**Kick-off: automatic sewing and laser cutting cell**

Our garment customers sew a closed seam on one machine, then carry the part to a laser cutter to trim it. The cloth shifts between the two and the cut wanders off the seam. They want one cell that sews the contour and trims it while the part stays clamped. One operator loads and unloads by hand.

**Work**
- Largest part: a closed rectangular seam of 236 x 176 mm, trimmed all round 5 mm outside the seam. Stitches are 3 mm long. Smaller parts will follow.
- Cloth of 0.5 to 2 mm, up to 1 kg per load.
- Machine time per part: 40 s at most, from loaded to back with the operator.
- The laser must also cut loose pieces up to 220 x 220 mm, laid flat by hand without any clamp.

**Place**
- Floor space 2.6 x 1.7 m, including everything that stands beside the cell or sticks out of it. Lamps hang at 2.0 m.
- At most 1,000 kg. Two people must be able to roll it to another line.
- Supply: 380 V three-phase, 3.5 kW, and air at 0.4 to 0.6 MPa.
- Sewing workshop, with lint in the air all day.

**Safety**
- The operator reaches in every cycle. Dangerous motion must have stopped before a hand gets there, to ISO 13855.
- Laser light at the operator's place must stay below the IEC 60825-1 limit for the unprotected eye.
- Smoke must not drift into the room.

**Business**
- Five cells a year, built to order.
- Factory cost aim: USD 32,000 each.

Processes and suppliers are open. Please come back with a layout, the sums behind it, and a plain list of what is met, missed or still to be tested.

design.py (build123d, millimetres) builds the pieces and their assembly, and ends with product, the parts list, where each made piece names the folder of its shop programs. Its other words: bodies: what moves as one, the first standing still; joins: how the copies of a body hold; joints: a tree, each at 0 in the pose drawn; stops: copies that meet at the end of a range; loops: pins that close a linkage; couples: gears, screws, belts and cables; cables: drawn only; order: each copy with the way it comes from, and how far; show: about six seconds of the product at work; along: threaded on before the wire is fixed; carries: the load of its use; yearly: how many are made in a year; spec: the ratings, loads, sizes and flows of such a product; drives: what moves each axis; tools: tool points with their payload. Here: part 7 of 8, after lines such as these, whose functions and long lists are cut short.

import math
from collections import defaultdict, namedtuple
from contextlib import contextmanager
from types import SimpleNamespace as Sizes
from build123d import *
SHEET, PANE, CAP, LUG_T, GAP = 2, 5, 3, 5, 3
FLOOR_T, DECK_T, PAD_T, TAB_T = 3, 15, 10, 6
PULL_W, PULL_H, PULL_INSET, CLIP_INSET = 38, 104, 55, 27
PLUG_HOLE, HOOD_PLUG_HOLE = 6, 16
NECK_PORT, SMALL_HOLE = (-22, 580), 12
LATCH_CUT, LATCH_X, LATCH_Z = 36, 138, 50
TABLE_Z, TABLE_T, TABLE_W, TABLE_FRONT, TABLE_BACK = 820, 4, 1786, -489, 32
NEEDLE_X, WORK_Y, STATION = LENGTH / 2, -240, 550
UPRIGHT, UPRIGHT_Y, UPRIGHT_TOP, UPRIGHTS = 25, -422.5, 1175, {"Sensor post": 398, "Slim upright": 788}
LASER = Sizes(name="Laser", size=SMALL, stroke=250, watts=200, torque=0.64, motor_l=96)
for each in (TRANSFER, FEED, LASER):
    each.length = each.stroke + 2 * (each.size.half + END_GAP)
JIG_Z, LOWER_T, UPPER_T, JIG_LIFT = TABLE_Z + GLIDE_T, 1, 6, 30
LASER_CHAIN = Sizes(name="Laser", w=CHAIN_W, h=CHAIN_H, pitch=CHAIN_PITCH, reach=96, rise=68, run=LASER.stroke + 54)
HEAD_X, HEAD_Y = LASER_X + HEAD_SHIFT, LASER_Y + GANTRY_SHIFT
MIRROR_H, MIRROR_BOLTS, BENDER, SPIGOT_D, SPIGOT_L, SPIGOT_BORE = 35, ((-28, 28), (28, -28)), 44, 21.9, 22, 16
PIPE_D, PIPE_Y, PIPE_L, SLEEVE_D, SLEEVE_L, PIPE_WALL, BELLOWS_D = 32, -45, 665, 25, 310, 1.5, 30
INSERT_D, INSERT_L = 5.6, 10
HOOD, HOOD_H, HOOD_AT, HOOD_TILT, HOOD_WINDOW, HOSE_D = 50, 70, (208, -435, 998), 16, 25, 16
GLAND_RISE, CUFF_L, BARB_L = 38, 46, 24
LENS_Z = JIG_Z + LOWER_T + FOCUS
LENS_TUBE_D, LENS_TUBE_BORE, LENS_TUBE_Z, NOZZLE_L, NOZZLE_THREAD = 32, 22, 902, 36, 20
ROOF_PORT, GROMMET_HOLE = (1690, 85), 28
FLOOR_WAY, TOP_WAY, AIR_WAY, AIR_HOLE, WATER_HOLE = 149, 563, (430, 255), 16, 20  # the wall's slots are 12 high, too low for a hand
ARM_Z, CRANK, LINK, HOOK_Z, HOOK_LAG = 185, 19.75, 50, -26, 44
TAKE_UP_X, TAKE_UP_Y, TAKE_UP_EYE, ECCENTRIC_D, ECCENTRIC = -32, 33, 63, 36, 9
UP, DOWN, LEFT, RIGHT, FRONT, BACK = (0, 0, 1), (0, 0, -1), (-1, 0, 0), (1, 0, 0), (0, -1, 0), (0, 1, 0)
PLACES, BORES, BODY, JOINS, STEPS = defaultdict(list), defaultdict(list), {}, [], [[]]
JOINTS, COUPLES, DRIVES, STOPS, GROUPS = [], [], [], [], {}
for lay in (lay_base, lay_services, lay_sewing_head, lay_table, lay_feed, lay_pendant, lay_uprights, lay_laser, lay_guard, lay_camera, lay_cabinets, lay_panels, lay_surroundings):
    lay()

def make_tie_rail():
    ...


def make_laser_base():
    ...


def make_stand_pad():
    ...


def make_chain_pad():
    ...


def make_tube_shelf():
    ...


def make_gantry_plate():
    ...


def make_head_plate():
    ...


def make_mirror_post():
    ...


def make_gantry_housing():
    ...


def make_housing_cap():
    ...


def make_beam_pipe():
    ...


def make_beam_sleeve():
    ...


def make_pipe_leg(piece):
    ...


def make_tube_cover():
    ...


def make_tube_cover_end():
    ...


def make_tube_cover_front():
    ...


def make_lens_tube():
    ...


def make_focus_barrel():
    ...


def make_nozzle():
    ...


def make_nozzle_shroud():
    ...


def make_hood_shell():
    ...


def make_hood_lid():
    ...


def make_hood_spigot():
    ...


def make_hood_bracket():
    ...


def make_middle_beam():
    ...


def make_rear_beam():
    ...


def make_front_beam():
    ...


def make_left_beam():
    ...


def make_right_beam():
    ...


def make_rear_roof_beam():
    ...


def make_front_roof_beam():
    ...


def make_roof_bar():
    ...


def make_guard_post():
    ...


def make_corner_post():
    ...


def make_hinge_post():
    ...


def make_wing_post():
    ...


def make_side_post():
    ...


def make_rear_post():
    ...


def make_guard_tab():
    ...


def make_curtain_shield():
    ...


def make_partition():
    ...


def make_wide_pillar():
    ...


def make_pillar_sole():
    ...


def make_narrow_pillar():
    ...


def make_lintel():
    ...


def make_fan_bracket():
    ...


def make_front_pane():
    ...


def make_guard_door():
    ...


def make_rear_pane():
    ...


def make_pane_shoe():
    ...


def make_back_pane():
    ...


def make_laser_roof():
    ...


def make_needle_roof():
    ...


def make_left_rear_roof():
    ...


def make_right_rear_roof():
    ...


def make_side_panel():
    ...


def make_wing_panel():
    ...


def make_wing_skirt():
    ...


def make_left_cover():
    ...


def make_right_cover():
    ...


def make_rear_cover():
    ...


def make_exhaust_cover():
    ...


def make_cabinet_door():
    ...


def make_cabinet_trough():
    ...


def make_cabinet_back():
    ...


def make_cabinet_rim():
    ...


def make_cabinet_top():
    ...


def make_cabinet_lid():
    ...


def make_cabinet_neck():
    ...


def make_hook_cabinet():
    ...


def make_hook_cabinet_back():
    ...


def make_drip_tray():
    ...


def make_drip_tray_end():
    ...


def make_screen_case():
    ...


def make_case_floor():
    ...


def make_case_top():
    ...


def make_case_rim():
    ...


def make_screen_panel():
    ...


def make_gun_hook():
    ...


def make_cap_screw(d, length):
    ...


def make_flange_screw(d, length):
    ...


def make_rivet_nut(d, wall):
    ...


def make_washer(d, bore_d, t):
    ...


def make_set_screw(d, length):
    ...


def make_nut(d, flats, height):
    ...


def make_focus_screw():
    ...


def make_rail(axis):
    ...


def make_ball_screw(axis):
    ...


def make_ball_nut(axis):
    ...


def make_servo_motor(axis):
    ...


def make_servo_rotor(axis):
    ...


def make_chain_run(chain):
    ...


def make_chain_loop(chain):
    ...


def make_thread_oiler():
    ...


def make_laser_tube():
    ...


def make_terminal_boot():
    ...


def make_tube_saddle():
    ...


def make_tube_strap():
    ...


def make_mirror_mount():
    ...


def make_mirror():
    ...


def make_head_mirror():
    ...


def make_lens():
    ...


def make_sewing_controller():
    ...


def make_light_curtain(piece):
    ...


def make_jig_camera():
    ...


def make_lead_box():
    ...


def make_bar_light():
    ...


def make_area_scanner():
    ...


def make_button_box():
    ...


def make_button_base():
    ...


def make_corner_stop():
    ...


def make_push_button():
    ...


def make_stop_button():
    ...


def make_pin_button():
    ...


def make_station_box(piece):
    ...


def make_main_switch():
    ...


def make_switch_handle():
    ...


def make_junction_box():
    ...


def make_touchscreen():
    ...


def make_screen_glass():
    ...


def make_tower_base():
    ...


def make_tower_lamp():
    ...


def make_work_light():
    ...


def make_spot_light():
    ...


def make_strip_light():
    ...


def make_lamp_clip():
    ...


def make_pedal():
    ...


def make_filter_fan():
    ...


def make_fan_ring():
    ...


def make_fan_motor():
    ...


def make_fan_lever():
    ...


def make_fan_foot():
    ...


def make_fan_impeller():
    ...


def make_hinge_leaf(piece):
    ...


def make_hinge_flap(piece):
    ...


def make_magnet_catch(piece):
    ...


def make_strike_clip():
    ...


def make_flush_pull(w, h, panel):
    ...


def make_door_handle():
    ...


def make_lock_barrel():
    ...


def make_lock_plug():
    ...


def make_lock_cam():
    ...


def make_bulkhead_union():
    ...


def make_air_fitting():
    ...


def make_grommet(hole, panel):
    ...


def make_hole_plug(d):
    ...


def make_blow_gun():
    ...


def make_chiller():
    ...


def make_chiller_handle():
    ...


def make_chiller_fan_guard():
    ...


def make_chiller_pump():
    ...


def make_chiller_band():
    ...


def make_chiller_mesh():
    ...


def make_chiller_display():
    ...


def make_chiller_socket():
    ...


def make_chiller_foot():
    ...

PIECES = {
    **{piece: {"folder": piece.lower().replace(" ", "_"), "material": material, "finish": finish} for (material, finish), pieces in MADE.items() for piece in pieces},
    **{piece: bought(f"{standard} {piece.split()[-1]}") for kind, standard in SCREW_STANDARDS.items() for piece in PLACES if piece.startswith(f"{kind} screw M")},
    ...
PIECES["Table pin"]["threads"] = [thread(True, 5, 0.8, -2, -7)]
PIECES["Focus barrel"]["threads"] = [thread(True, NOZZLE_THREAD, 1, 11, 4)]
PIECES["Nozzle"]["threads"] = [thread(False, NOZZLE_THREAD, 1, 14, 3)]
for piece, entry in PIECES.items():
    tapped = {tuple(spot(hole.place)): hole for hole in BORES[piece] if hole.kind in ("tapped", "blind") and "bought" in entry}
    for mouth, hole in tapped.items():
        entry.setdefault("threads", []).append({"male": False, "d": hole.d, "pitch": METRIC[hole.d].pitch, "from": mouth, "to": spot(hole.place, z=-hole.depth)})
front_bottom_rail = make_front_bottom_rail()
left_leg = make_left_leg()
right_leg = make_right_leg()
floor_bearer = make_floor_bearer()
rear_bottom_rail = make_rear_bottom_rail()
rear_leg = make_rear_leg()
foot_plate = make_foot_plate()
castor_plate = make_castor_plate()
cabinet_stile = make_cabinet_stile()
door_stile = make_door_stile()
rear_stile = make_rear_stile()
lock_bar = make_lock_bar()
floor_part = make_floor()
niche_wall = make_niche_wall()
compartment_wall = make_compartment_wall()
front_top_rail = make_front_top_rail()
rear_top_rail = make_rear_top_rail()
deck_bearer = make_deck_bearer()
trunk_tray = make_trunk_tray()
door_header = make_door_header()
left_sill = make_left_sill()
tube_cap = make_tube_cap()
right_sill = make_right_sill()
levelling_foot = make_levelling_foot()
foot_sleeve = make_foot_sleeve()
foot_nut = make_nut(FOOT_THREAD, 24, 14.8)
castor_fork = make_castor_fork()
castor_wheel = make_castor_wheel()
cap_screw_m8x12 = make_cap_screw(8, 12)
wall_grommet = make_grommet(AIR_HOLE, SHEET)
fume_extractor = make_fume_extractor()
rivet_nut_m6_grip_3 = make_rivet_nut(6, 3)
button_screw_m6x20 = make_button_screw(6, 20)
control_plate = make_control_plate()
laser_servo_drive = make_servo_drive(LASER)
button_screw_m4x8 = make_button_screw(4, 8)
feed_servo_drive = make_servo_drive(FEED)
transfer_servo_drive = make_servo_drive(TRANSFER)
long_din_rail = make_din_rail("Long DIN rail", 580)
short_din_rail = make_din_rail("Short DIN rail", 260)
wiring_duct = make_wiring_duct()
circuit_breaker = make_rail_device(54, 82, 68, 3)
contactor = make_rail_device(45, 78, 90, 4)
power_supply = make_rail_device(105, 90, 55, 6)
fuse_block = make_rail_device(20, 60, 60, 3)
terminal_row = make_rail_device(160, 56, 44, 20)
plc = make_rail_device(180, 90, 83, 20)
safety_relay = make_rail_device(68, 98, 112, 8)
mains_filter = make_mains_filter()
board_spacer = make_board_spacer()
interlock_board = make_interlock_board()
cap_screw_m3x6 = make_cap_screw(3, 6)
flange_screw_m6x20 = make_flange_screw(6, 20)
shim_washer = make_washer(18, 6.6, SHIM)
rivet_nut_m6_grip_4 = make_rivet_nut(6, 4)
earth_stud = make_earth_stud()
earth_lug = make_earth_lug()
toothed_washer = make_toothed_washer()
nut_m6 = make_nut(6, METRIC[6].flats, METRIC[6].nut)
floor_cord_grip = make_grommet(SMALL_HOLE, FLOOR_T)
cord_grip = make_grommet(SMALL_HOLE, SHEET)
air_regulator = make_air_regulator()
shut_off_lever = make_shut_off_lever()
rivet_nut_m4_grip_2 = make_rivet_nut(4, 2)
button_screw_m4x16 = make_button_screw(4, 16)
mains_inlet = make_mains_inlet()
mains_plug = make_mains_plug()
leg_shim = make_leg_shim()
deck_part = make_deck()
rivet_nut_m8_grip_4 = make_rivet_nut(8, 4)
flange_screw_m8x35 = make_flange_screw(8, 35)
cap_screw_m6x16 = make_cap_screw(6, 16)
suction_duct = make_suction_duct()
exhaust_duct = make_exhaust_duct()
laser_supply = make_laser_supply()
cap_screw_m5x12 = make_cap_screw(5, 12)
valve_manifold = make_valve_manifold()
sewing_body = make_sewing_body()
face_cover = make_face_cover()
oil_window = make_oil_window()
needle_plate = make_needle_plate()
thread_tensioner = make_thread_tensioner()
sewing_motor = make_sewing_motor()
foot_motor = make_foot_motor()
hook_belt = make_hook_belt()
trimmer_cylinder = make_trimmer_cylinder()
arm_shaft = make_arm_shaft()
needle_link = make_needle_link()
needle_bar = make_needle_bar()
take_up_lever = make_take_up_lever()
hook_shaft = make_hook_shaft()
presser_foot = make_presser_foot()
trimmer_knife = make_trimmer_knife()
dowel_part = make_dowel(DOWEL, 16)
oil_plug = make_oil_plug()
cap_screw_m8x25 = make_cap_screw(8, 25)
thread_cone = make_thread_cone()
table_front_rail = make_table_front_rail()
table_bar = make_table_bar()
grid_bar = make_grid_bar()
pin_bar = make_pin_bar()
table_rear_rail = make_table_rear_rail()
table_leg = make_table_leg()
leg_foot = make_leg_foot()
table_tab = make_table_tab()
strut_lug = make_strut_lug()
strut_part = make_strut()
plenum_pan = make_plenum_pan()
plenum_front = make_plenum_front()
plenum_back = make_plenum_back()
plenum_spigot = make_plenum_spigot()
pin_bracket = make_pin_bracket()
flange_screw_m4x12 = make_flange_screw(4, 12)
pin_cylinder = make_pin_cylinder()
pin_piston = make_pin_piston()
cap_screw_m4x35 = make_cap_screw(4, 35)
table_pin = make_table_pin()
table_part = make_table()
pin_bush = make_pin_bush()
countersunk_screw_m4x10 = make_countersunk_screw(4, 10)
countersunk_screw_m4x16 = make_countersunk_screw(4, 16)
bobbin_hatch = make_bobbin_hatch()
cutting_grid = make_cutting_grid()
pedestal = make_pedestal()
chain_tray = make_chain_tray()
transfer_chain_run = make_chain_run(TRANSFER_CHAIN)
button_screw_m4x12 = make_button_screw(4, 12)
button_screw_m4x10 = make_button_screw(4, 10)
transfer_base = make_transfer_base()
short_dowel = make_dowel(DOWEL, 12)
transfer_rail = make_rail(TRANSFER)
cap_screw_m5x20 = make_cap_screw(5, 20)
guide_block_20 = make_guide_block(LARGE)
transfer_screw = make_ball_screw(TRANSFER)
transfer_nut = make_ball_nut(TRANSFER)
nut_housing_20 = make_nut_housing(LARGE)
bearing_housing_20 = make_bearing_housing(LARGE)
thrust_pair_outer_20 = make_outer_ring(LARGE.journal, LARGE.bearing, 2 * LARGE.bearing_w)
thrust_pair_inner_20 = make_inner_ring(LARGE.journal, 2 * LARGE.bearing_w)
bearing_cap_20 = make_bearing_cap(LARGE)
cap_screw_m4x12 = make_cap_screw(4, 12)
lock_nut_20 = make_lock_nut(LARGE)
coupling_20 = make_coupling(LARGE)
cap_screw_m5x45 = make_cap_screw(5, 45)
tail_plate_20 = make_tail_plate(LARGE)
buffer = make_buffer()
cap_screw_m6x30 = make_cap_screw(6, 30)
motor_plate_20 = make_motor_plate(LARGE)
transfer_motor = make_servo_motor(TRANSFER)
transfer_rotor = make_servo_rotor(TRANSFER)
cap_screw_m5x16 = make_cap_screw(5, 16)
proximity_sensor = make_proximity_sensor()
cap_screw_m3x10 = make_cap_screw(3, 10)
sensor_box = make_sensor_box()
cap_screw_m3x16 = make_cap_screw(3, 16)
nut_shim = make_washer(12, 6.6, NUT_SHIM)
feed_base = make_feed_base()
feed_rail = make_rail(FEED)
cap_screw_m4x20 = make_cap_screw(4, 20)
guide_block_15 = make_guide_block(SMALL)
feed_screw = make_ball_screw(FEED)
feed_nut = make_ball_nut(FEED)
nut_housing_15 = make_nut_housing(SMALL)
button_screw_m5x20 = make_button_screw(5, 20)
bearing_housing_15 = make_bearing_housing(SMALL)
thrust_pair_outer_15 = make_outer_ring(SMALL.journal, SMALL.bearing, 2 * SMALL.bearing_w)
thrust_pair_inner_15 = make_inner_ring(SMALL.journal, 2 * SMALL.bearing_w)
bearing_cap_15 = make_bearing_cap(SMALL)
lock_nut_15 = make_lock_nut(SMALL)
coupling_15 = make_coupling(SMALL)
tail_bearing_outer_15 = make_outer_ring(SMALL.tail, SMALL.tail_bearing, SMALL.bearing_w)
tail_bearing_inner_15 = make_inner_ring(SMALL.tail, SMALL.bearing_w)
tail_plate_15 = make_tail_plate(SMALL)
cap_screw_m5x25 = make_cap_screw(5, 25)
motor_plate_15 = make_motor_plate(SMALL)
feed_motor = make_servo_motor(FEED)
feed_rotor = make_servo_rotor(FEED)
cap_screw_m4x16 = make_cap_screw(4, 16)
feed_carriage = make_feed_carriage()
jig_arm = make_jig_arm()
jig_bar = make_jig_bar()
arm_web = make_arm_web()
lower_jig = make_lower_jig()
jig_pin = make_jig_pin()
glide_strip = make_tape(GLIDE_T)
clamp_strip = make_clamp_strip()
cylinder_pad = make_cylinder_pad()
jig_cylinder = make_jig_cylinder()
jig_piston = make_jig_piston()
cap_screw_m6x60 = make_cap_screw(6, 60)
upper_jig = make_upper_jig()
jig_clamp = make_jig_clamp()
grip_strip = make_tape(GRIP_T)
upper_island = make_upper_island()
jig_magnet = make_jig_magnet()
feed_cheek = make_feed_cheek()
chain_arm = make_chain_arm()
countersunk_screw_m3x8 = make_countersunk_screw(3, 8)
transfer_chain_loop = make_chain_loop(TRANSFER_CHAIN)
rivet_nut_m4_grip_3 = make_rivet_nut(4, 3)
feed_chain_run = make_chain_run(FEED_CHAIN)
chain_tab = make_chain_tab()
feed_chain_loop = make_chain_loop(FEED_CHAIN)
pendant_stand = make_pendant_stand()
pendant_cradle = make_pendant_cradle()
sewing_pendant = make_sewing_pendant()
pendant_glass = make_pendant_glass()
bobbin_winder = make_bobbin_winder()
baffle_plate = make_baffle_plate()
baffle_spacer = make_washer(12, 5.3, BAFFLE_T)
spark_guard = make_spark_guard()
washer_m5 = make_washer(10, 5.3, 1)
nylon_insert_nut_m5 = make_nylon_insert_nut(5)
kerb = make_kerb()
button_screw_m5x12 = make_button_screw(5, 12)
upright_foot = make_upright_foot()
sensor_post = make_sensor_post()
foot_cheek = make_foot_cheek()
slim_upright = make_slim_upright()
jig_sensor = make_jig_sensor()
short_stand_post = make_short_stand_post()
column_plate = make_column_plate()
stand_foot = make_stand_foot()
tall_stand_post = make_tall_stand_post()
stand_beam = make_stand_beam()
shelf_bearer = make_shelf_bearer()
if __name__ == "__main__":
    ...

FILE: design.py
    stand_pad = make_stand_pad()
    chain_pad = make_chain_pad()
    tube_shelf = make_tube_shelf()
    laser_base = make_laser_base()
    laser_chain_run = make_chain_run(LASER_CHAIN)
    laser_rail = make_rail(LASER)
    laser_screw = make_ball_screw(LASER)
    laser_nut = make_ball_nut(LASER)
    laser_motor = make_servo_motor(LASER)
    laser_rotor = make_servo_rotor(LASER)
    gantry_plate = make_gantry_plate()
    laser_chain_loop = make_chain_loop(LASER_CHAIN)
    head_plate = make_head_plate()
    nozzle = make_nozzle()
    lens_part = make_lens()
    focus_barrel = make_focus_barrel()
    lens_tube = make_lens_tube()
    nozzle_shroud = make_nozzle_shroud()
    set_screw_m5x8 = make_set_screw(5, 8)
    head_mirror = make_head_mirror()
    bellows_cuff = make_washer(BELLOWS_D, SPIGOT_D, SPIGOT_L)
    air_fitting = make_air_fitting()
    focus_screw = make_focus_screw()
    gantry_housing = make_gantry_housing()
    threaded_insert = make_washer(INSERT_D + 0.05, 4, INSERT_L)
    mirror_post = make_mirror_post()
    mirror_mount = make_mirror_mount()
    mirror_part = make_mirror()
    cap_screw_m6x80 = make_cap_screw(6, 80)
    beam_pipe = make_beam_pipe()
    long_pipe_leg = make_pipe_leg("Long pipe leg")
    short_pipe_leg = make_pipe_leg("Short pipe leg")
    beam_sleeve = make_beam_sleeve()
    housing_cap = make_housing_cap()
    shelf_grommet = make_grommet(SMALL_HOLE, TAB_T)
    hose_grommet = make_grommet(WATER_HOLE, TAB_T)
    tube_saddle = make_tube_saddle()
    laser_tube = make_laser_tube()
    water_hose_clip = make_washer(12, 10, 8)
    terminal_boot = make_terminal_boot()
    tube_strap = make_tube_strap()
    tube_cover = make_tube_cover()
    tube_cover_front = make_tube_cover_front()
    tube_cover_end = make_tube_cover_end()
    middle_beam = make_middle_beam()
    rear_roof_beam = make_rear_roof_beam()
    rear_beam = make_rear_beam()
    front_roof_beam = make_front_roof_beam()
    roof_bar = make_roof_bar()
    front_beam = make_front_beam()
    left_beam = make_left_beam()
    corner_post = make_corner_post()

    guard_tab = make_guard_tab()
    guard_post = make_guard_post()
    right_beam = make_right_beam()
    wing_post = make_wing_post()
    side_post = make_side_post()
    rear_post = make_rear_post()
    hinge_post = make_hinge_post()
    curtain_emitter = make_light_curtain("Curtain emitter")
    curtain_receiver = make_light_curtain("Curtain receiver")
    hole_plug = make_hole_plug(PLUG_HOLE)
    curtain_shield = make_curtain_shield()
    rivet_nut_m5_grip_3 = make_rivet_nut(5, 3)
    partition = make_partition()
    wide_pillar = make_wide_pillar()
    narrow_pillar = make_narrow_pillar()
    pillar_sole = make_pillar_sole()
    lintel = make_lintel()
    thread_oiler = make_thread_oiler()
    area_scanner = make_area_scanner()
    button_box = make_button_box()
    button_base = make_button_base()
    corner_stop = make_corner_stop()
    fan_bracket = make_fan_bracket()
    fan_ring = make_fan_ring()
    fan_motor = make_fan_motor()
    fan_lever = make_fan_lever()
    fan_foot = make_fan_foot()
    fan_impeller = make_fan_impeller()
    tie_rail = make_tie_rail()
    hood_shell = make_hood_shell()
    hood_lid = make_hood_lid()
    hood_spigot = make_hood_spigot()
    hose_cuff = make_washer(HOSE_D + 6, HOSE_D, CUFF_L)
    hood_plug = make_hole_plug(HOOD_PLUG_HOLE)
    jig_camera = make_jig_camera()
    hood_bracket = make_hood_bracket()
    lead_box = make_lead_box()
    hanger_spacer = make_washer(10, 5.3, UPRIGHT)
    hose_band = make_washer(HOSE_D + 7, HOSE_D, 5)
    bar_light = make_bar_light()
    cabinet_trough = make_cabinet_trough()
    cabinet_back = make_cabinet_back()
    cabinet_rim = make_cabinet_rim()
    cabinet_top = make_cabinet_top()
    cabinet_neck = make_cabinet_neck()
    hook_cabinet = make_hook_cabinet()
    hook_cabinet_back = make_hook_cabinet_back()
    drip_tray = make_drip_tray()
    drip_tray_end = make_drip_tray_end()
    filter_fan = make_filter_fan()
    flange_screw_m4x8 = make_flange_screw(4, 8)
    sewing_controller = make_sewing_controller()
    cabinet_lid = make_cabinet_lid()
    lid_pull = make_flush_pull(LATCH_CUT, LATCH_CUT, SHEET)
    magnet_catch = make_magnet_catch("Magnet catch")
    cabinet_door = make_cabinet_door()
    door_handle = make_door_handle()
    blue_hinge_leaf = make_hinge_leaf("Blue hinge leaf")
    blue_hinge_flap = make_hinge_flap("Blue hinge flap")
    lock_barrel = make_lock_barrel()
    lock_plug = make_lock_plug()
    panel_nut = make_nut(22, 27, 6)
    rivet_nut_m5_grip_4 = make_rivet_nut(5, 4)
    lock_cam = make_lock_cam()
    screen_case = make_screen_case()
    case_floor = make_case_floor()
    case_top = make_case_top()
    case_rim = make_case_rim()
    grommet = make_grommet(GROMMET_HOLE, SHEET)
    screen_panel = make_screen_panel()
    touchscreen = make_touchscreen()
    screen_glass = make_screen_glass()
    push_button = make_push_button()
    tower_base = make_tower_base()
    tower_lamp = make_tower_lamp()
    door_switch = make_magnet_catch("Door switch")
    pane_shoe = make_pane_shoe()
    front_pane = make_front_pane()
    strike_clip = make_strike_clip()
    flush_pull = make_flush_pull(PULL_W, PULL_H, PANE)
    guard_door = make_guard_door()
    black_hinge_leaf = make_hinge_leaf("Black hinge leaf")
    black_hinge_flap = make_hinge_flap("Black hinge flap")
    rear_pane = make_rear_pane()
    laser_roof = make_laser_roof()
    flange_screw_m5x16 = make_flange_screw(5, 16)
    needle_roof = make_needle_roof()
    left_rear_roof = make_left_rear_roof()
    right_rear_roof = make_right_rear_roof()
    roof_grommet = make_grommet(GROMMET_HOLE, PANE)
    work_light = make_work_light()
    spot_light = make_spot_light()
    side_panel = make_side_panel()
    wing_panel = make_wing_panel()
    wing_skirt = make_wing_skirt()
    main_switch = make_main_switch()
    switch_handle = make_switch_handle()
    stop_box = make_station_box("Stop box")
    stop_button = make_stop_button()
    pin_box = make_station_box("Pin box")
    pin_button = make_pin_button()
    junction_box = make_junction_box()
    strip_light = make_strip_light()
    lamp_clip = make_lamp_clip()
    back_pane = make_back_pane()
    left_cover = make_left_cover()
    bulkhead_union = make_bulkhead_union()
    exhaust_cover = make_exhaust_cover()
    right_cover = make_right_cover()
    rear_cover = make_rear_cover()
    gun_hook = make_gun_hook()
    blow_gun = make_blow_gun()
    chiller_pump = make_chiller_pump()
    chiller_band = make_chiller_band()
    chiller_mesh = make_chiller_mesh()
    chiller_display = make_chiller_display()
    chiller = make_chiller()
    chiller_handle = make_chiller_handle()
    chiller_fan_guard = make_chiller_fan_guard()
    chiller_socket = make_chiller_socket()
    chiller_foot = make_chiller_foot()
    pedal = make_pedal()

    assembly = Compound(children=[
        *[place * front_bottom_rail for place in PLACES["Front bottom rail"]],  # Front bottom rail
        *[place * left_leg for place in PLACES["Left leg"]],  # Left leg
        *[place * right_leg for place in PLACES["Right leg"]],  # Right leg
        *[place * floor_bearer for place in PLACES["Floor bearer"]],  # Floor bearer
        *[place * rear_bottom_rail for place in PLACES["Rear bottom rail"]],  # Rear bottom rail
        *[place * rear_leg for place in PLACES["Rear leg"]],  # Rear leg
        *[place * foot_plate for place in PLACES["Foot plate"]],  # Foot plate
        *[place * castor_plate for place in PLACES["Castor plate"]],  # Castor plate
        *[place * cabinet_stile for place in PLACES["Cabinet stile"]],  # Cabinet stile
        *[place * door_stile for place in PLACES["Door stile"]],  # Door stile
        *[place * rear_stile for place in PLACES["Rear stile"]],  # Rear stile
        *[place * lock_bar for place in PLACES["Lock bar"]],  # Lock bar
        *[place * floor_part for place in PLACES["Floor"]],  # Floor
        *[place * niche_wall for place in PLACES["Niche wall"]],  # Niche wall
        *[place * compartment_wall for place in PLACES["Compartment wall"]],  # Compartment wall
        *[place * front_top_rail for place in PLACES["Front top rail"]],  # Front top rail
        *[place * rear_top_rail for place in PLACES["Rear top rail"]],  # Rear top rail
        *[place * deck_bearer for place in PLACES["Deck bearer"]],  # Deck bearer
        *[place * trunk_tray for place in PLACES["Trunk tray"]],  # Trunk tray
        *[place * door_header for place in PLACES["Door header"]],  # Door header
        *[place * left_sill for place in PLACES["Left sill"]],  # Left sill
        *[place * tube_cap for place in PLACES["Tube cap"]],  # Tube cap
        *[place * right_sill for place in PLACES["Right sill"]],  # Right sill
        *[place * levelling_foot for place in PLACES["Levelling foot"]],  # Levelling foot
        *[place * foot_sleeve for place in PLACES["Foot sleeve"]],  # Foot sleeve
        *[place * foot_nut for place in PLACES["Foot nut"]],  # Foot nut
        *[place * castor_fork for place in PLACES["Castor fork"]],  # Castor fork
        *[place * castor_wheel for place in PLACES["Castor wheel"]],  # Castor wheel
        *[place * cap_screw_m8x12 for place in PLACES["Cap screw M8x12"]],  # Cap screw M8x12
        *[place * wall_grommet for place in PLACES["Wall grommet"]],  # Wall grommet
        *[place * fume_extractor for place in PLACES["Fume extractor"]],  # Fume extractor
        *[place * rivet_nut_m6_grip_3 for place in PLACES["Rivet nut M6 grip 3"]],  # Rivet nut M6 grip 3
        *[place * button_screw_m6x20 for place in PLACES["Button screw M6x20"]],  # Button screw M6x20
        *[place * control_plate for place in PLACES["Control plate"]],  # Control plate
        *[place * laser_servo_drive for place in PLACES["Laser servo drive"]],  # Laser servo drive
        *[place * button_screw_m4x8 for place in PLACES["Button screw M4x8"]],  # Button screw M4x8
        *[place * feed_servo_drive for place in PLACES["Feed servo drive"]],  # Feed servo drive
        *[place * transfer_servo_drive for place in PLACES["Transfer servo drive"]],  # Transfer servo drive
        *[place * long_din_rail for place in PLACES["Long DIN rail"]],  # Long DIN rail
        *[place * short_din_rail for place in PLACES["Short DIN rail"]],  # Short DIN rail
        *[place * wiring_duct for place in PLACES["Wiring duct"]],  # Wiring duct
        *[place * circuit_breaker for place in PLACES["Circuit breaker"]],  # Circuit breaker
        *[place * contactor for place in PLACES["Contactor"]],  # Contactor
        *[place * power_supply for place in PLACES["Power supply"]],  # Power supply
        *[place * fuse_block for place in PLACES["Fuse block"]],  # Fuse block
        *[place * terminal_row for place in PLACES["Terminal row"]],  # Terminal row
        *[place * plc for place in PLACES["PLC"]],  # PLC
        *[place * safety_relay for place in PLACES["Safety relay"]],  # Safety relay
        *[place * mains_filter for place in PLACES["Mains filter"]],  # Mains filter
        *[place * board_spacer for place in PLACES["Board spacer"]],  # Board spacer
        *[place * interlock_board for place in PLACES["Interlock board"]],  # Interlock board
        *[place * cap_screw_m3x6 for place in PLACES["Cap screw M3x6"]],  # Cap screw M3x6
        *[place * flange_screw_m6x20 for place in PLACES["Flange screw M6x20"]],  # Flange screw M6x20
        *[place * shim_washer for place in PLACES["Shim washer"]],  # Shim washer
        *[place * rivet_nut_m6_grip_4 for place in PLACES["Rivet nut M6 grip 4"]],  # Rivet nut M6 grip 4
        *[place * earth_stud for place in PLACES["Earth stud"]],  # Earth stud
        *[place * earth_lug for place in PLACES["Earth lug"]],  # Earth lug
        *[place * toothed_washer for place in PLACES["Toothed washer"]],  # Toothed washer
        *[place * nut_m6 for place in PLACES["Nut M6"]],  # Nut M6
        *[place * floor_cord_grip for place in PLACES["Floor cord grip"]],  # Floor cord grip
        *[place * cord_grip for place in PLACES["Cord grip"]],  # Cord grip
        *[place * air_regulator for place in PLACES["Air regulator"]],  # Air regulator
        *[place * shut_off_lever for place in PLACES["Shut-off lever"]],  # Shut-off lever
        *[place * rivet_nut_m4_grip_2 for place in PLACES["Rivet nut M4 grip 2"]],  # Rivet nut M4 grip 2
        *[place * button_screw_m4x16 for place in PLACES["Button screw M4x16"]],  # Button screw M4x16
        *[place * mains_inlet for place in PLACES["Mains inlet"]],  # Mains inlet
        *[place * mains_plug for place in PLACES["Mains plug"]],  # Mains plug
        *[place * leg_shim for place in PLACES["Leg shim"]],  # Leg shim
        *[place * deck_part for place in PLACES["Deck"]],  # Deck
        *[place * rivet_nut_m8_grip_4 for place in PLACES["Rivet nut M8 grip 4"]],  # Rivet nut M8 grip 4
        *[place * flange_screw_m8x35 for place in PLACES["Flange screw M8x35"]],  # Flange screw M8x35
        *[place * cap_screw_m6x16 for place in PLACES["Cap screw M6x16"]],  # Cap screw M6x16
        *[place * suction_duct for place in PLACES["Suction duct"]],  # Suction duct
        *[place * exhaust_duct for place in PLACES["Exhaust duct"]],  # Exhaust duct
        *[place * laser_supply for place in PLACES["Laser supply"]],  # Laser supply
        *[place * cap_screw_m5x12 for place in PLACES["Cap screw M5x12"]],  # Cap screw M5x12
        *[place * valve_manifold for place in PLACES["Valve manifold"]],  # Valve manifold
        *[place * sewing_body for place in PLACES["Sewing body"]],  # Sewing body
        *[place * face_cover for place in PLACES["Face cover"]],  # Face cover
        *[place * oil_window for place in PLACES["Oil window"]],  # Oil window
        *[place * needle_plate for place in PLACES["Needle plate"]],  # Needle plate
        *[place * thread_tensioner for place in PLACES["Thread tensioner"]],  # Thread tensioner
        *[place * sewing_motor for place in PLACES["Sewing motor"]],  # Sewing motor
        *[place * foot_motor for place in PLACES["Foot motor"]],  # Foot motor
        *[place * hook_belt for place in PLACES["Hook belt"]],  # Hook belt
        *[place * trimmer_cylinder for place in PLACES["Trimmer cylinder"]],  # Trimmer cylinder
        *[place * arm_shaft for place in PLACES["Arm shaft"]],  # Arm shaft
        *[place * needle_link for place in PLACES["Needle link"]],  # Needle link
        *[place * needle_bar for place in PLACES["Needle bar"]],  # Needle bar
        *[place * take_up_lever for place in PLACES["Take-up lever"]],  # Take-up lever
        *[place * hook_shaft for place in PLACES["Hook shaft"]],  # Hook shaft
        *[place * presser_foot for place in PLACES["Presser foot"]],  # Presser foot
        *[place * trimmer_knife for place in PLACES["Trimmer knife"]],  # Trimmer knife
        *[place * dowel_part for place in PLACES["Dowel"]],  # Dowel
        *[place * oil_plug for place in PLACES["Oil plug"]],  # Oil plug
        *[place * cap_screw_m8x25 for place in PLACES["Cap screw M8x25"]],  # Cap screw M8x25
        *[place * thread_cone for place in PLACES["Thread cone"]],  # Thread cone
        *[place * table_front_rail for place in PLACES["Table front rail"]],  # Table front rail
        *[place * table_bar for place in PLACES["Table bar"]],  # Table bar
        *[place * grid_bar for place in PLACES["Grid bar"]],  # Grid bar
        *[place * pin_bar for place in PLACES["Pin bar"]],  # Pin bar
        *[place * table_rear_rail for place in PLACES["Table rear rail"]],  # Table rear rail
        *[place * table_leg for place in PLACES["Table leg"]],  # Table leg
        *[place * leg_foot for place in PLACES["Leg foot"]],  # Leg foot
        *[place * table_tab for place in PLACES["Table tab"]],  # Table tab
        *[place * strut_lug for place in PLACES["Strut lug"]],  # Strut lug
        *[place * strut_part for place in PLACES["Strut"]],  # Strut
        *[place * plenum_pan for place in PLACES["Plenum pan"]],  # Plenum pan
        *[place * plenum_front for place in PLACES["Plenum front"]],  # Plenum front
        *[place * plenum_back for place in PLACES["Plenum back"]],  # Plenum back
        *[place * plenum_spigot for place in PLACES["Plenum spigot"]],  # Plenum spigot
        *[place * pin_bracket for place in PLACES["Pin bracket"]],  # Pin bracket
        *[place * flange_screw_m4x12 for place in PLACES["Flange screw M4x12"]],  # Flange screw M4x12
        *[place * pin_cylinder for place in PLACES["Pin cylinder"]],  # Pin cylinder
        *[place * pin_piston for place in PLACES["Pin piston"]],  # Pin piston
        *[place * cap_screw_m4x35 for place in PLACES["Cap screw M4x35"]],  # Cap screw M4x35
        *[place * table_pin for place in PLACES["Table pin"]],  # Table pin
        *[place * table_part for place in PLACES["Table"]],  # Table
        *[place * pin_bush for place in PLACES["Pin bush"]],  # Pin bush
        *[place * countersunk_screw_m4x10 for place in PLACES["Countersunk screw M4x10"]],  # Countersunk screw M4x10
        *[place * countersunk_screw_m4x16 for place in PLACES["Countersunk screw M4x16"]],  # Countersunk screw M4x16
        *[place * bobbin_hatch for place in PLACES["Bobbin hatch"]],  # Bobbin hatch
        *[place * cutting_grid for place in PLACES["Cutting grid"]],  # Cutting grid
        *[place * pedestal for place in PLACES["Pedestal"]],  # Pedestal
        *[place * chain_tray for place in PLACES["Chain tray"]],  # Chain tray
        *[place * transfer_chain_run for place in PLACES["Transfer chain run"]],  # Transfer chain run
        *[place * button_screw_m4x12 for place in PLACES["Button screw M4x12"]],  # Button screw M4x12
        *[place * button_screw_m4x10 for place in PLACES["Button screw M4x10"]],  # Button screw M4x10
        *[place * transfer_base for place in PLACES["Transfer base"]],  # Transfer base
        *[place * short_dowel for place in PLACES["Short dowel"]],  # Short dowel
        *[place * transfer_rail for place in PLACES["Transfer rail"]],  # Transfer rail
        *[place * cap_screw_m5x20 for place in PLACES["Cap screw M5x20"]],  # Cap screw M5x20
        *[place * guide_block_20 for place in PLACES["Guide block 20"]],  # Guide block 20
        *[place * transfer_screw for place in PLACES["Transfer screw"]],  # Transfer screw
        *[place * transfer_nut for place in PLACES["Transfer nut"]],  # Transfer nut
        *[place * nut_housing_20 for place in PLACES["Nut housing 20"]],  # Nut housing 20
        *[place * bearing_housing_20 for place in PLACES["Bearing housing 20"]],  # Bearing housing 20
        *[place * thrust_pair_outer_20 for place in PLACES["Thrust pair outer 20"]],  # Thrust pair outer 20
        *[place * thrust_pair_inner_20 for place in PLACES["Thrust pair inner 20"]],  # Thrust pair inner 20
        *[place * bearing_cap_20 for place in PLACES["Bearing cap 20"]],  # Bearing cap 20
        *[place * cap_screw_m4x12 for place in PLACES["Cap screw M4x12"]],  # Cap screw M4x12
        *[place * lock_nut_20 for place in PLACES["Lock nut 20"]],  # Lock nut 20
        *[place * coupling_20 for place in PLACES["Coupling 20"]],  # Coupling 20
        *[place * cap_screw_m5x45 for place in PLACES["Cap screw M5x45"]],  # Cap screw M5x45
        *[place * tail_plate_20 for place in PLACES["Tail plate 20"]],  # Tail plate 20
        *[place * buffer for place in PLACES["Buffer"]],  # Buffer
        *[place * cap_screw_m6x30 for place in PLACES["Cap screw M6x30"]],  # Cap screw M6x30
        *[place * motor_plate_20 for place in PLACES["Motor plate 20"]],  # Motor plate 20
        *[place * transfer_motor for place in PLACES["Transfer motor"]],  # Transfer motor
        *[place * transfer_rotor for place in PLACES["Transfer rotor"]],  # Transfer rotor
        *[place * cap_screw_m5x16 for place in PLACES["Cap screw M5x16"]],  # Cap screw M5x16
        *[place * proximity_sensor for place in PLACES["Proximity sensor"]],  # Proximity sensor
        *[place * cap_screw_m3x10 for place in PLACES["Cap screw M3x10"]],  # Cap screw M3x10
        *[place * sensor_box for place in PLACES["Sensor box"]],  # Sensor box
        *[place * cap_screw_m3x16 for place in PLACES["Cap screw M3x16"]],  # Cap screw M3x16
        *[place * nut_shim for place in PLACES["Nut shim"]],  # Nut shim
        *[place * feed_base for place in PLACES["Feed base"]],  # Feed base
        *[place * feed_rail for place in PLACES["Feed rail"]],  # Feed rail
        *[place * cap_screw_m4x20 for place in PLACES["Cap screw M4x20"]],  # Cap screw M4x20
        *[place * guide_block_15 for place in PLACES["Guide block 15"]],  # Guide block 15
        *[place * feed_screw for place in PLACES["Feed screw"]],  # Feed screw
        *[place * feed_nut for place in PLACES["Feed nut"]],  # Feed nut
        *[place * nut_housing_15 for place in PLACES["Nut housing 15"]],  # Nut housing 15
        *[place * button_screw_m5x20 for place in PLACES["Button screw M5x20"]],  # Button screw M5x20
        *[place * bearing_housing_15 for place in PLACES["Bearing housing 15"]],  # Bearing housing 15
        *[place * thrust_pair_outer_15 for place in PLACES["Thrust pair outer 15"]],  # Thrust pair outer 15
        *[place * thrust_pair_inner_15 for place in PLACES["Thrust pair inner 15"]],  # Thrust pair inner 15
        *[place * bearing_cap_15 for place in PLACES["Bearing cap 15"]],  # Bearing cap 15
        *[place * lock_nut_15 for place in PLACES["Lock nut 15"]],  # Lock nut 15
        *[place * coupling_15 for place in PLACES["Coupling 15"]],  # Coupling 15
        *[place * tail_bearing_outer_15 for place in PLACES["Tail bearing outer 15"]],  # Tail bearing outer 15
        *[place * tail_bearing_inner_15 for place in PLACES["Tail bearing inner 15"]],  # Tail bearing inner 15
        *[place * tail_plate_15 for place in PLACES["Tail plate 15"]],  # Tail plate 15
        *[place * cap_screw_m5x25 for place in PLACES["Cap screw M5x25"]],  # Cap screw M5x25
        *[place * motor_plate_15 for place in PLACES["Motor plate 15"]],  # Motor plate 15
        *[place * feed_motor for place in PLACES["Feed motor"]],  # Feed motor
        *[place * feed_rotor for place in PLACES["Feed rotor"]],  # Feed rotor
        *[place * cap_screw_m4x16 for place in PLACES["Cap screw M4x16"]],  # Cap screw M4x16
        *[place * feed_carriage for place in PLACES["Feed carriage"]],  # Feed carriage
        *[place * jig_arm for place in PLACES["Jig arm"]],  # Jig arm
        *[place * jig_bar for place in PLACES["Jig bar"]],  # Jig bar
        *[place * arm_web for place in PLACES["Arm web"]],  # Arm web
        *[place * lower_jig for place in PLACES["Lower jig"]],  # Lower jig
        *[place * jig_pin for place in PLACES["Jig pin"]],  # Jig pin
        *[place * glide_strip for place in PLACES["Glide strip"]],  # Glide strip
        *[place * clamp_strip for place in PLACES["Clamp strip"]],  # Clamp strip
        *[place * cylinder_pad for place in PLACES["Cylinder pad"]],  # Cylinder pad
        *[place * jig_cylinder for place in PLACES["Jig cylinder"]],  # Jig cylinder
        *[place * jig_piston for place in PLACES["Jig piston"]],  # Jig piston
        *[place * cap_screw_m6x60 for place in PLACES["Cap screw M6x60"]],  # Cap screw M6x60
        *[place * upper_jig for place in PLACES["Upper jig"]],  # Upper jig
        *[place * jig_clamp for place in PLACES["Jig clamp"]],  # Jig clamp
        *[place * grip_strip for place in PLACES["Grip strip"]],  # Grip strip
        *[place * upper_island for place in PLACES["Upper island"]],  # Upper island
        *[place * jig_magnet for place in PLACES["Jig magnet"]],  # Jig magnet
        *[place * feed_cheek for place in PLACES["Feed cheek"]],  # Feed cheek
        *[place * chain_arm for place in PLACES["Chain arm"]],  # Chain arm
        *[place * countersunk_screw_m3x8 for place in PLACES["Countersunk screw M3x8"]],  # Countersunk screw M3x8
        *[place * transfer_chain_loop for place in PLACES["Transfer chain loop"]],  # Transfer chain loop
        *[place * rivet_nut_m4_grip_3 for place in PLACES["Rivet nut M4 grip 3"]],  # Rivet nut M4 grip 3
        *[place * feed_chain_run for place in PLACES["Feed chain run"]],  # Feed chain run
        *[place * chain_tab for place in PLACES["Chain tab"]],  # Chain tab
        *[place * feed_chain_loop for place in PLACES["Feed chain loop"]],  # Feed chain loop
        *[place * pendant_stand for place in PLACES["Pendant stand"]],  # Pendant stand
        *[place * pendant_cradle for place in PLACES["Pendant cradle"]],  # Pendant cradle
        *[place * sewing_pendant for place in PLACES["Sewing pendant"]],  # Sewing pendant
        *[place * pendant_glass for place in PLACES["Pendant glass"]],  # Pendant glass
        *[place * bobbin_winder for place in PLACES["Bobbin winder"]],  # Bobbin winder
        *[place * baffle_plate for place in PLACES["Baffle plate"]],  # Baffle plate
        *[place * baffle_spacer for place in PLACES["Baffle spacer"]],  # Baffle spacer
        *[place * spark_guard for place in PLACES["Spark guard"]],  # Spark guard
        *[place * washer_m5 for place in PLACES["Washer M5"]],  # Washer M5
        *[place * nylon_insert_nut_m5 for place in PLACES["Nylon insert nut M5"]],  # Nylon insert nut M5
        *[place * kerb for place in PLACES["Kerb"]],  # Kerb
        *[place * button_screw_m5x12 for place in PLACES["Button screw M5x12"]],  # Button screw M5x12
        *[place * upright_foot for place in PLACES["Upright foot"]],  # Upright foot
        *[place * sensor_post for place in PLACES["Sensor post"]],  # Sensor post
        *[place * foot_cheek for place in PLACES["Foot cheek"]],  # Foot cheek
        *[place * slim_upright for place in PLACES["Slim upright"]],  # Slim upright
        *[place * jig_sensor for place in PLACES["Jig sensor"]],  # Jig sensor
        *[place * short_stand_post for place in PLACES["Short stand post"]],  # Short stand post
        *[place * column_plate for place in PLACES["Column plate"]],  # Column plate
        *[place * stand_foot for place in PLACES["Stand foot"]],  # Stand foot
        *[place * tall_stand_post for place in PLACES["Tall stand post"]],  # Tall stand post
        *[place * stand_beam for place in PLACES["Stand beam"]],  # Stand beam
        *[place * shelf_bearer for place in PLACES["Shelf bearer"]],  # Shelf bearer
        *[place * stand_pad for place in PLACES["Stand pad"]],  # Stand pad
        *[place * chain_pad for place in PLACES["Chain pad"]],  # Chain pad
        *[place * tube_shelf for place in PLACES["Tube shelf"]],  # Tube shelf
        *[place * laser_base for place in PLACES["Laser base"]],  # Laser base
        *[place * laser_chain_run for place in PLACES["Laser chain run"]],  # Laser chain run
        *[place * laser_rail for place in PLACES["Laser rail"]],  # Laser rail
        *[place * laser_screw for place in PLACES["Laser screw"]],  # Laser screw
        *[place * laser_nut for place in PLACES["Laser nut"]],  # Laser nut
        *[place * laser_motor for place in PLACES["Laser motor"]],  # Laser motor
        *[place * laser_rotor for place in PLACES["Laser rotor"]],  # Laser rotor
        *[place * gantry_plate for place in PLACES["Gantry plate"]],  # Gantry plate
        *[place * laser_chain_loop for place in PLACES["Laser chain loop"]],  # Laser chain loop
        *[place * head_plate for place in PLACES["Head plate"]],  # Head plate
        *[place * nozzle for place in PLACES["Nozzle"]],  # Nozzle
        *[place * lens_part for place in PLACES["Lens"]],  # Lens
        *[place * focus_barrel for place in PLACES["Focus barrel"]],  # Focus barrel
        *[place * lens_tube for place in PLACES["Lens tube"]],  # Lens tube
        *[place * nozzle_shroud for place in PLACES["Nozzle shroud"]],  # Nozzle shroud
        *[place * set_screw_m5x8 for place in PLACES["Set screw M5x8"]],  # Set screw M5x8
        *[place * head_mirror for place in PLACES["Head mirror"]],  # Head mirror
        *[place * bellows_cuff for place in PLACES["Bellows cuff"]],  # Bellows cuff
        *[place * air_fitting for place in PLACES["Air fitting"]],  # Air fitting
        *[place * focus_screw for place in PLACES["Focus screw"]],  # Focus screw
        *[place * gantry_housing for place in PLACES["Gantry housing"]],  # Gantry housing
        *[place * threaded_insert for place in PLACES["Threaded insert"]],  # Threaded insert

        *[place * mirror_post for place in PLACES["Mirror post"]],  # Mirror post
        *[place * mirror_mount for place in PLACES["Mirror mount"]],  # Mirror mount
        *[place * mirror_part for place in PLACES["Mirror"]],  # Mirror
        *[place * cap_screw_m6x80 for place in PLACES["Cap screw M6x80"]],  # Cap screw M6x80
        *[place * beam_pipe for place in PLACES["Beam pipe"]],  # Beam pipe
        *[place * long_pipe_leg for place in PLACES["Long pipe leg"]],  # Long pipe leg
        *[place * short_pipe_leg for place in PLACES["Short pipe leg"]],  # Short pipe leg
        *[place * beam_sleeve for place in PLACES["Beam sleeve"]],  # Beam sleeve
        *[place * housing_cap for place in PLACES["Housing cap"]],  # Housing cap
        *[place * shelf_grommet for place in PLACES["Shelf grommet"]],  # Shelf grommet
        *[place * hose_grommet for place in PLACES["Hose grommet"]],  # Hose grommet
        *[place * tube_saddle for place in PLACES["Tube saddle"]],  # Tube saddle
        *[place * laser_tube for place in PLACES["Laser tube"]],  # Laser tube
        *[place * water_hose_clip for place in PLACES["Water hose clip"]],  # Water hose clip
        *[place * terminal_boot for place in PLACES["Terminal boot"]],  # Terminal boot
        *[place * tube_strap for place in PLACES["Tube strap"]],  # Tube strap
        *[place * tube_cover for place in PLACES["Tube cover"]],  # Tube cover
        *[place * tube_cover_front for place in PLACES["Tube cover front"]],  # Tube cover front
        *[place * tube_cover_end for place in PLACES["Tube cover end"]],  # Tube cover end
        *[place * middle_beam for place in PLACES["Middle beam"]],  # Middle beam
        *[place * rear_roof_beam for place in PLACES["Rear roof beam"]],  # Rear roof beam
        *[place * rear_beam for place in PLACES["Rear beam"]],  # Rear beam
        *[place * front_roof_beam for place in PLACES["Front roof beam"]],  # Front roof beam
        *[place * roof_bar for place in PLACES["Roof bar"]],  # Roof bar
        *[place * front_beam for place in PLACES["Front beam"]],  # Front beam
        *[place * left_beam for place in PLACES["Left beam"]],  # Left beam
        *[place * corner_post for place in PLACES["Corner post"]],  # Corner post
        *[place * guard_tab for place in PLACES["Guard tab"]],  # Guard tab
        *[place * guard_post for place in PLACES["Guard post"]],  # Guard post
        *[place * right_beam for place in PLACES["Right beam"]],  # Right beam
        *[place * wing_post for place in PLACES["Wing post"]],  # Wing post
        *[place * side_post for place in PLACES["Side post"]],  # Side post
        *[place * rear_post for place in PLACES["Rear post"]],  # Rear post
        *[place * hinge_post for place in PLACES["Hinge post"]],  # Hinge post
        *[place * curtain_emitter for place in PLACES["Curtain emitter"]],  # Curtain emitter
        *[place * curtain_receiver for place in PLACES["Curtain receiver"]],  # Curtain receiver
        *[place * hole_plug for place in PLACES["Hole plug"]],  # Hole plug
        *[place * curtain_shield for place in PLACES["Curtain shield"]],  # Curtain shield
        *[place * rivet_nut_m5_grip_3 for place in PLACES["Rivet nut M5 grip 3"]],  # Rivet nut M5 grip 3
        *[place * partition for place in PLACES["Partition"]],  # Partition
        *[place * wide_pillar for place in PLACES["Wide pillar"]],  # Wide pillar
        *[place * narrow_pillar for place in PLACES["Narrow pillar"]],  # Narrow pillar
        *[place * pillar_sole for place in PLACES["Pillar sole"]],  # Pillar sole
        *[place * lintel for place in PLACES["Lintel"]],  # Lintel
        *[place * thread_oiler for place in PLACES["Thread oiler"]],  # Thread oiler
        *[place * area_scanner for place in PLACES["Area scanner"]],  # Area scanner
        *[place * button_box for place in PLACES["Button box"]],  # Button box
        *[place * button_base for place in PLACES["Button base"]],  # Button base
        *[place * corner_stop for place in PLACES["Corner stop"]],  # Corner stop
        *[place * fan_bracket for place in PLACES["Fan bracket"]],  # Fan bracket
        *[place * fan_ring for place in PLACES["Fan ring"]],  # Fan ring
        *[place * fan_motor for place in PLACES["Fan motor"]],  # Fan motor
        *[place * fan_lever for place in PLACES["Fan lever"]],  # Fan lever
        *[place * fan_foot for place in PLACES["Fan foot"]],  # Fan foot
        *[place * fan_impeller for place in PLACES["Fan impeller"]],  # Fan impeller
        *[place * tie_rail for place in PLACES["Tie rail"]],  # Tie rail
        *[place * hood_shell for place in PLACES["Hood shell"]],  # Hood shell
        *[place * hood_lid for place in PLACES["Hood lid"]],  # Hood lid
        *[place * hood_spigot for place in PLACES["Hood spigot"]],  # Hood spigot
        *[place * hose_cuff for place in PLACES["Hose cuff"]],  # Hose cuff
        *[place * hood_plug for place in PLACES["Hood plug"]],  # Hood plug
        *[place * jig_camera for place in PLACES["Jig camera"]],  # Jig camera
        *[place * hood_bracket for place in PLACES["Hood bracket"]],  # Hood bracket
        *[place * lead_box for place in PLACES["Lead box"]],  # Lead box
        *[place * hanger_spacer for place in PLACES["Hanger spacer"]],  # Hanger spacer
        *[place * hose_band for place in PLACES["Hose band"]],  # Hose band
        *[place * bar_light for place in PLACES["Bar light"]],  # Bar light
        *[place * cabinet_trough for place in PLACES["Cabinet trough"]],  # Cabinet trough
        *[place * cabinet_back for place in PLACES["Cabinet back"]],  # Cabinet back
        *[place * cabinet_rim for place in PLACES["Cabinet rim"]],  # Cabinet rim
        *[place * cabinet_top for place in PLACES["Cabinet top"]],  # Cabinet top
        *[place * cabinet_neck for place in PLACES["Cabinet neck"]],  # Cabinet neck
        *[place * hook_cabinet for place in PLACES["Hook cabinet"]],  # Hook cabinet
        *[place * hook_cabinet_back for place in PLACES["Hook cabinet back"]],  # Hook cabinet back
        *[place * drip_tray for place in PLACES["Drip tray"]],  # Drip tray
        *[place * drip_tray_end for place in PLACES["Drip tray end"]],  # Drip tray end
        *[place * filter_fan for place in PLACES["Filter fan"]],  # Filter fan
        *[place * flange_screw_m4x8 for place in PLACES["Flange screw M4x8"]],  # Flange screw M4x8
        *[place * sewing_controller for place in PLACES["Sewing controller"]],  # Sewing controller
        *[place * cabinet_lid for place in PLACES["Cabinet lid"]],  # Cabinet lid
        *[place * lid_pull for place in PLACES["Lid pull"]],  # Lid pull
        *[place * magnet_catch for place in PLACES["Magnet catch"]],  # Magnet catch
        *[place * cabinet_door for place in PLACES["Cabinet door"]],  # Cabinet door
        *[place * door_handle for place in PLACES["Door handle"]],  # Door handle
        *[place * blue_hinge_leaf for place in PLACES["Blue hinge leaf"]],  # Blue hinge leaf
        *[place * blue_hinge_flap for place in PLACES["Blue hinge flap"]],  # Blue hinge flap
        *[place * lock_barrel for place in PLACES["Lock barrel"]],  # Lock barrel
        *[place * lock_plug for place in PLACES["Lock plug"]],  # Lock plug
        *[place * panel_nut for place in PLACES["Panel nut"]],  # Panel nut
        *[place * rivet_nut_m5_grip_4 for place in PLACES["Rivet nut M5 grip 4"]],  # Rivet nut M5 grip 4
        *[place * lock_cam for place in PLACES["Lock cam"]],  # Lock cam
        *[place * screen_case for place in PLACES["Screen case"]],  # Screen case
        *[place * case_floor for place in PLACES["Case floor"]],  # Case floor
        *[place * case_top for place in PLACES["Case top"]],  # Case top
        *[place * case_rim for place in PLACES["Case rim"]],  # Case rim
        *[place * grommet for place in PLACES["Grommet"]],  # Grommet
        *[place * screen_panel for place in PLACES["Screen panel"]],  # Screen panel
        *[place * touchscreen for place in PLACES["Touchscreen"]],  # Touchscreen
        *[place * screen_glass for place in PLACES["Screen glass"]],  # Screen glass
        *[place * push_button for place in PLACES["Push button"]],  # Push button
        *[place * tower_base for place in PLACES["Tower base"]],  # Tower base
        *[place * tower_lamp for place in PLACES["Tower lamp"]],  # Tower lamp
        *[place * door_switch for place in PLACES["Door switch"]],  # Door switch
        *[place * pane_shoe for place in PLACES["Pane shoe"]],  # Pane shoe
        *[place * front_pane for place in PLACES["Front pane"]],  # Front pane
        *[place * strike_clip for place in PLACES["Strike clip"]],  # Strike clip
        *[place * flush_pull for place in PLACES["Flush pull"]],  # Flush pull
        *[place * guard_door for place in PLACES["Guard door"]],  # Guard door
        *[place * black_hinge_leaf for place in PLACES["Black hinge leaf"]],  # Black hinge leaf
        *[place * black_hinge_flap for place in PLACES["Black hinge flap"]],  # Black hinge flap
        *[place * rear_pane for place in PLACES["Rear pane"]],  # Rear pane
        *[place * laser_roof for place in PLACES["Laser roof"]],  # Laser roof
        *[place * flange_screw_m5x16 for place in PLACES["Flange screw M5x16"]],  # Flange screw M5x16
        *[place * needle_roof for place in PLACES["Needle roof"]],  # Needle roof
        *[place * left_rear_roof for place in PLACES["Left rear roof"]],  # Left rear roof
        *[place * right_rear_roof for place in PLACES["Right rear roof"]],  # Right rear roof
        *[place * roof_grommet for place in PLACES["Roof grommet"]],  # Roof grommet
        *[place * work_light for place in PLACES["Work light"]],  # Work light
        *[place * spot_light for place in PLACES["Spot light"]],  # Spot light
        *[place * side_panel for place in PLACES["Side panel"]],  # Side panel
        *[place * wing_panel for place in PLACES["Wing panel"]],  # Wing panel
        *[place * wing_skirt for place in PLACES["Wing skirt"]],  # Wing skirt
        *[place * main_switch for place in PLACES["Main switch"]],  # Main switch
        *[place * switch_handle for place in PLACES["Switch handle"]],  # Switch handle
        *[place * stop_box for place in PLACES["Stop box"]],  # Stop box
        *[place * stop_button for place in PLACES["Stop button"]],  # Stop button
        *[place * pin_box for place in PLACES["Pin box"]],  # Pin box
        *[place * pin_button for place in PLACES["Pin button"]],  # Pin button
        *[place * junction_box for place in PLACES["Junction box"]],  # Junction box
        *[place * strip_light for place in PLACES["Strip light"]],  # Strip light
        *[place * lamp_clip for place in PLACES["Lamp clip"]],  # Lamp clip
        *[place * back_pane for place in PLACES["Back pane"]],  # Back pane
        *[place * left_cover for place in PLACES["Left cover"]],  # Left cover
        *[place * bulkhead_union for place in PLACES["Bulkhead union"]],  # Bulkhead union
        *[place * exhaust_cover for place in PLACES["Exhaust cover"]],  # Exhaust cover
        *[place * right_cover for place in PLACES["Right cover"]],  # Right cover
        *[place * rear_cover for place in PLACES["Rear cover"]],  # Rear cover
        *[place * gun_hook for place in PLACES["Gun hook"]],  # Gun hook
        *[place * blow_gun for place in PLACES["Blow gun"]],  # Blow gun
        *[place * chiller_pump for place in PLACES["Chiller pump"]],  # Chiller pump
        *[place * chiller_band for place in PLACES["Chiller band"]],  # Chiller band
        *[place * chiller_mesh for place in PLACES["Chiller mesh"]],  # Chiller mesh
        *[place * chiller_display for place in PLACES["Chiller display"]],  # Chiller display
        *[place * chiller for place in PLACES["Chiller"]],  # Chiller
        *[place * chiller_handle for place in PLACES["Chiller handle"]],  # Chiller handle
        *[place * chiller_fan_guard for place in PLACES["Chiller fan guard"]],  # Chiller fan guard
        *[place * chiller_socket for place in PLACES["Chiller socket"]],  # Chiller socket
        *[place * chiller_foot for place in PLACES["Chiller foot"]],  # Chiller foot
        *[place * pedal for place in PLACES["Pedal"]],  # Pedal
    ])

product = {
    "name": "Automatic sewing and laser cutting cell",
    "yearly": 5,
    "pieces": PIECES,
    "bodies": {body: [copy for copy in BODY if BODY[copy] == body] for body in dict.fromkeys(BODY.values())},
    "joins": JOINS,
    "joints": JOINTS,
    "stops": STOPS,
    "loops": [{"between": ["needle link", "needle"], "at": [NEEDLE_X, WORK_Y + 10, TABLE_Z + ARM_Z + CRANK - LINK], "axis": BACK},
              {"between": ["take-up", "arm shaft"], "type": "slot", "along": RIGHT, "at": [NEEDLE_X - ECCENTRIC, WORK_Y + TAKE_UP_Y + 1.5, TABLE_Z + ARM_Z], "axis": BACK}],
    "couples": COUPLES,
    "drives": DRIVES,
    "tools": [{"on": "Lower jig-1", "at": [NEEDLE_X, WORK_Y, JIG_Z + LOWER_T], "payload_kg": 1},
              {"on": "Nozzle-1", "at": [HEAD_X, HEAD_Y, LENS_Z - NOZZLE_L], "payload_kg": 0}],
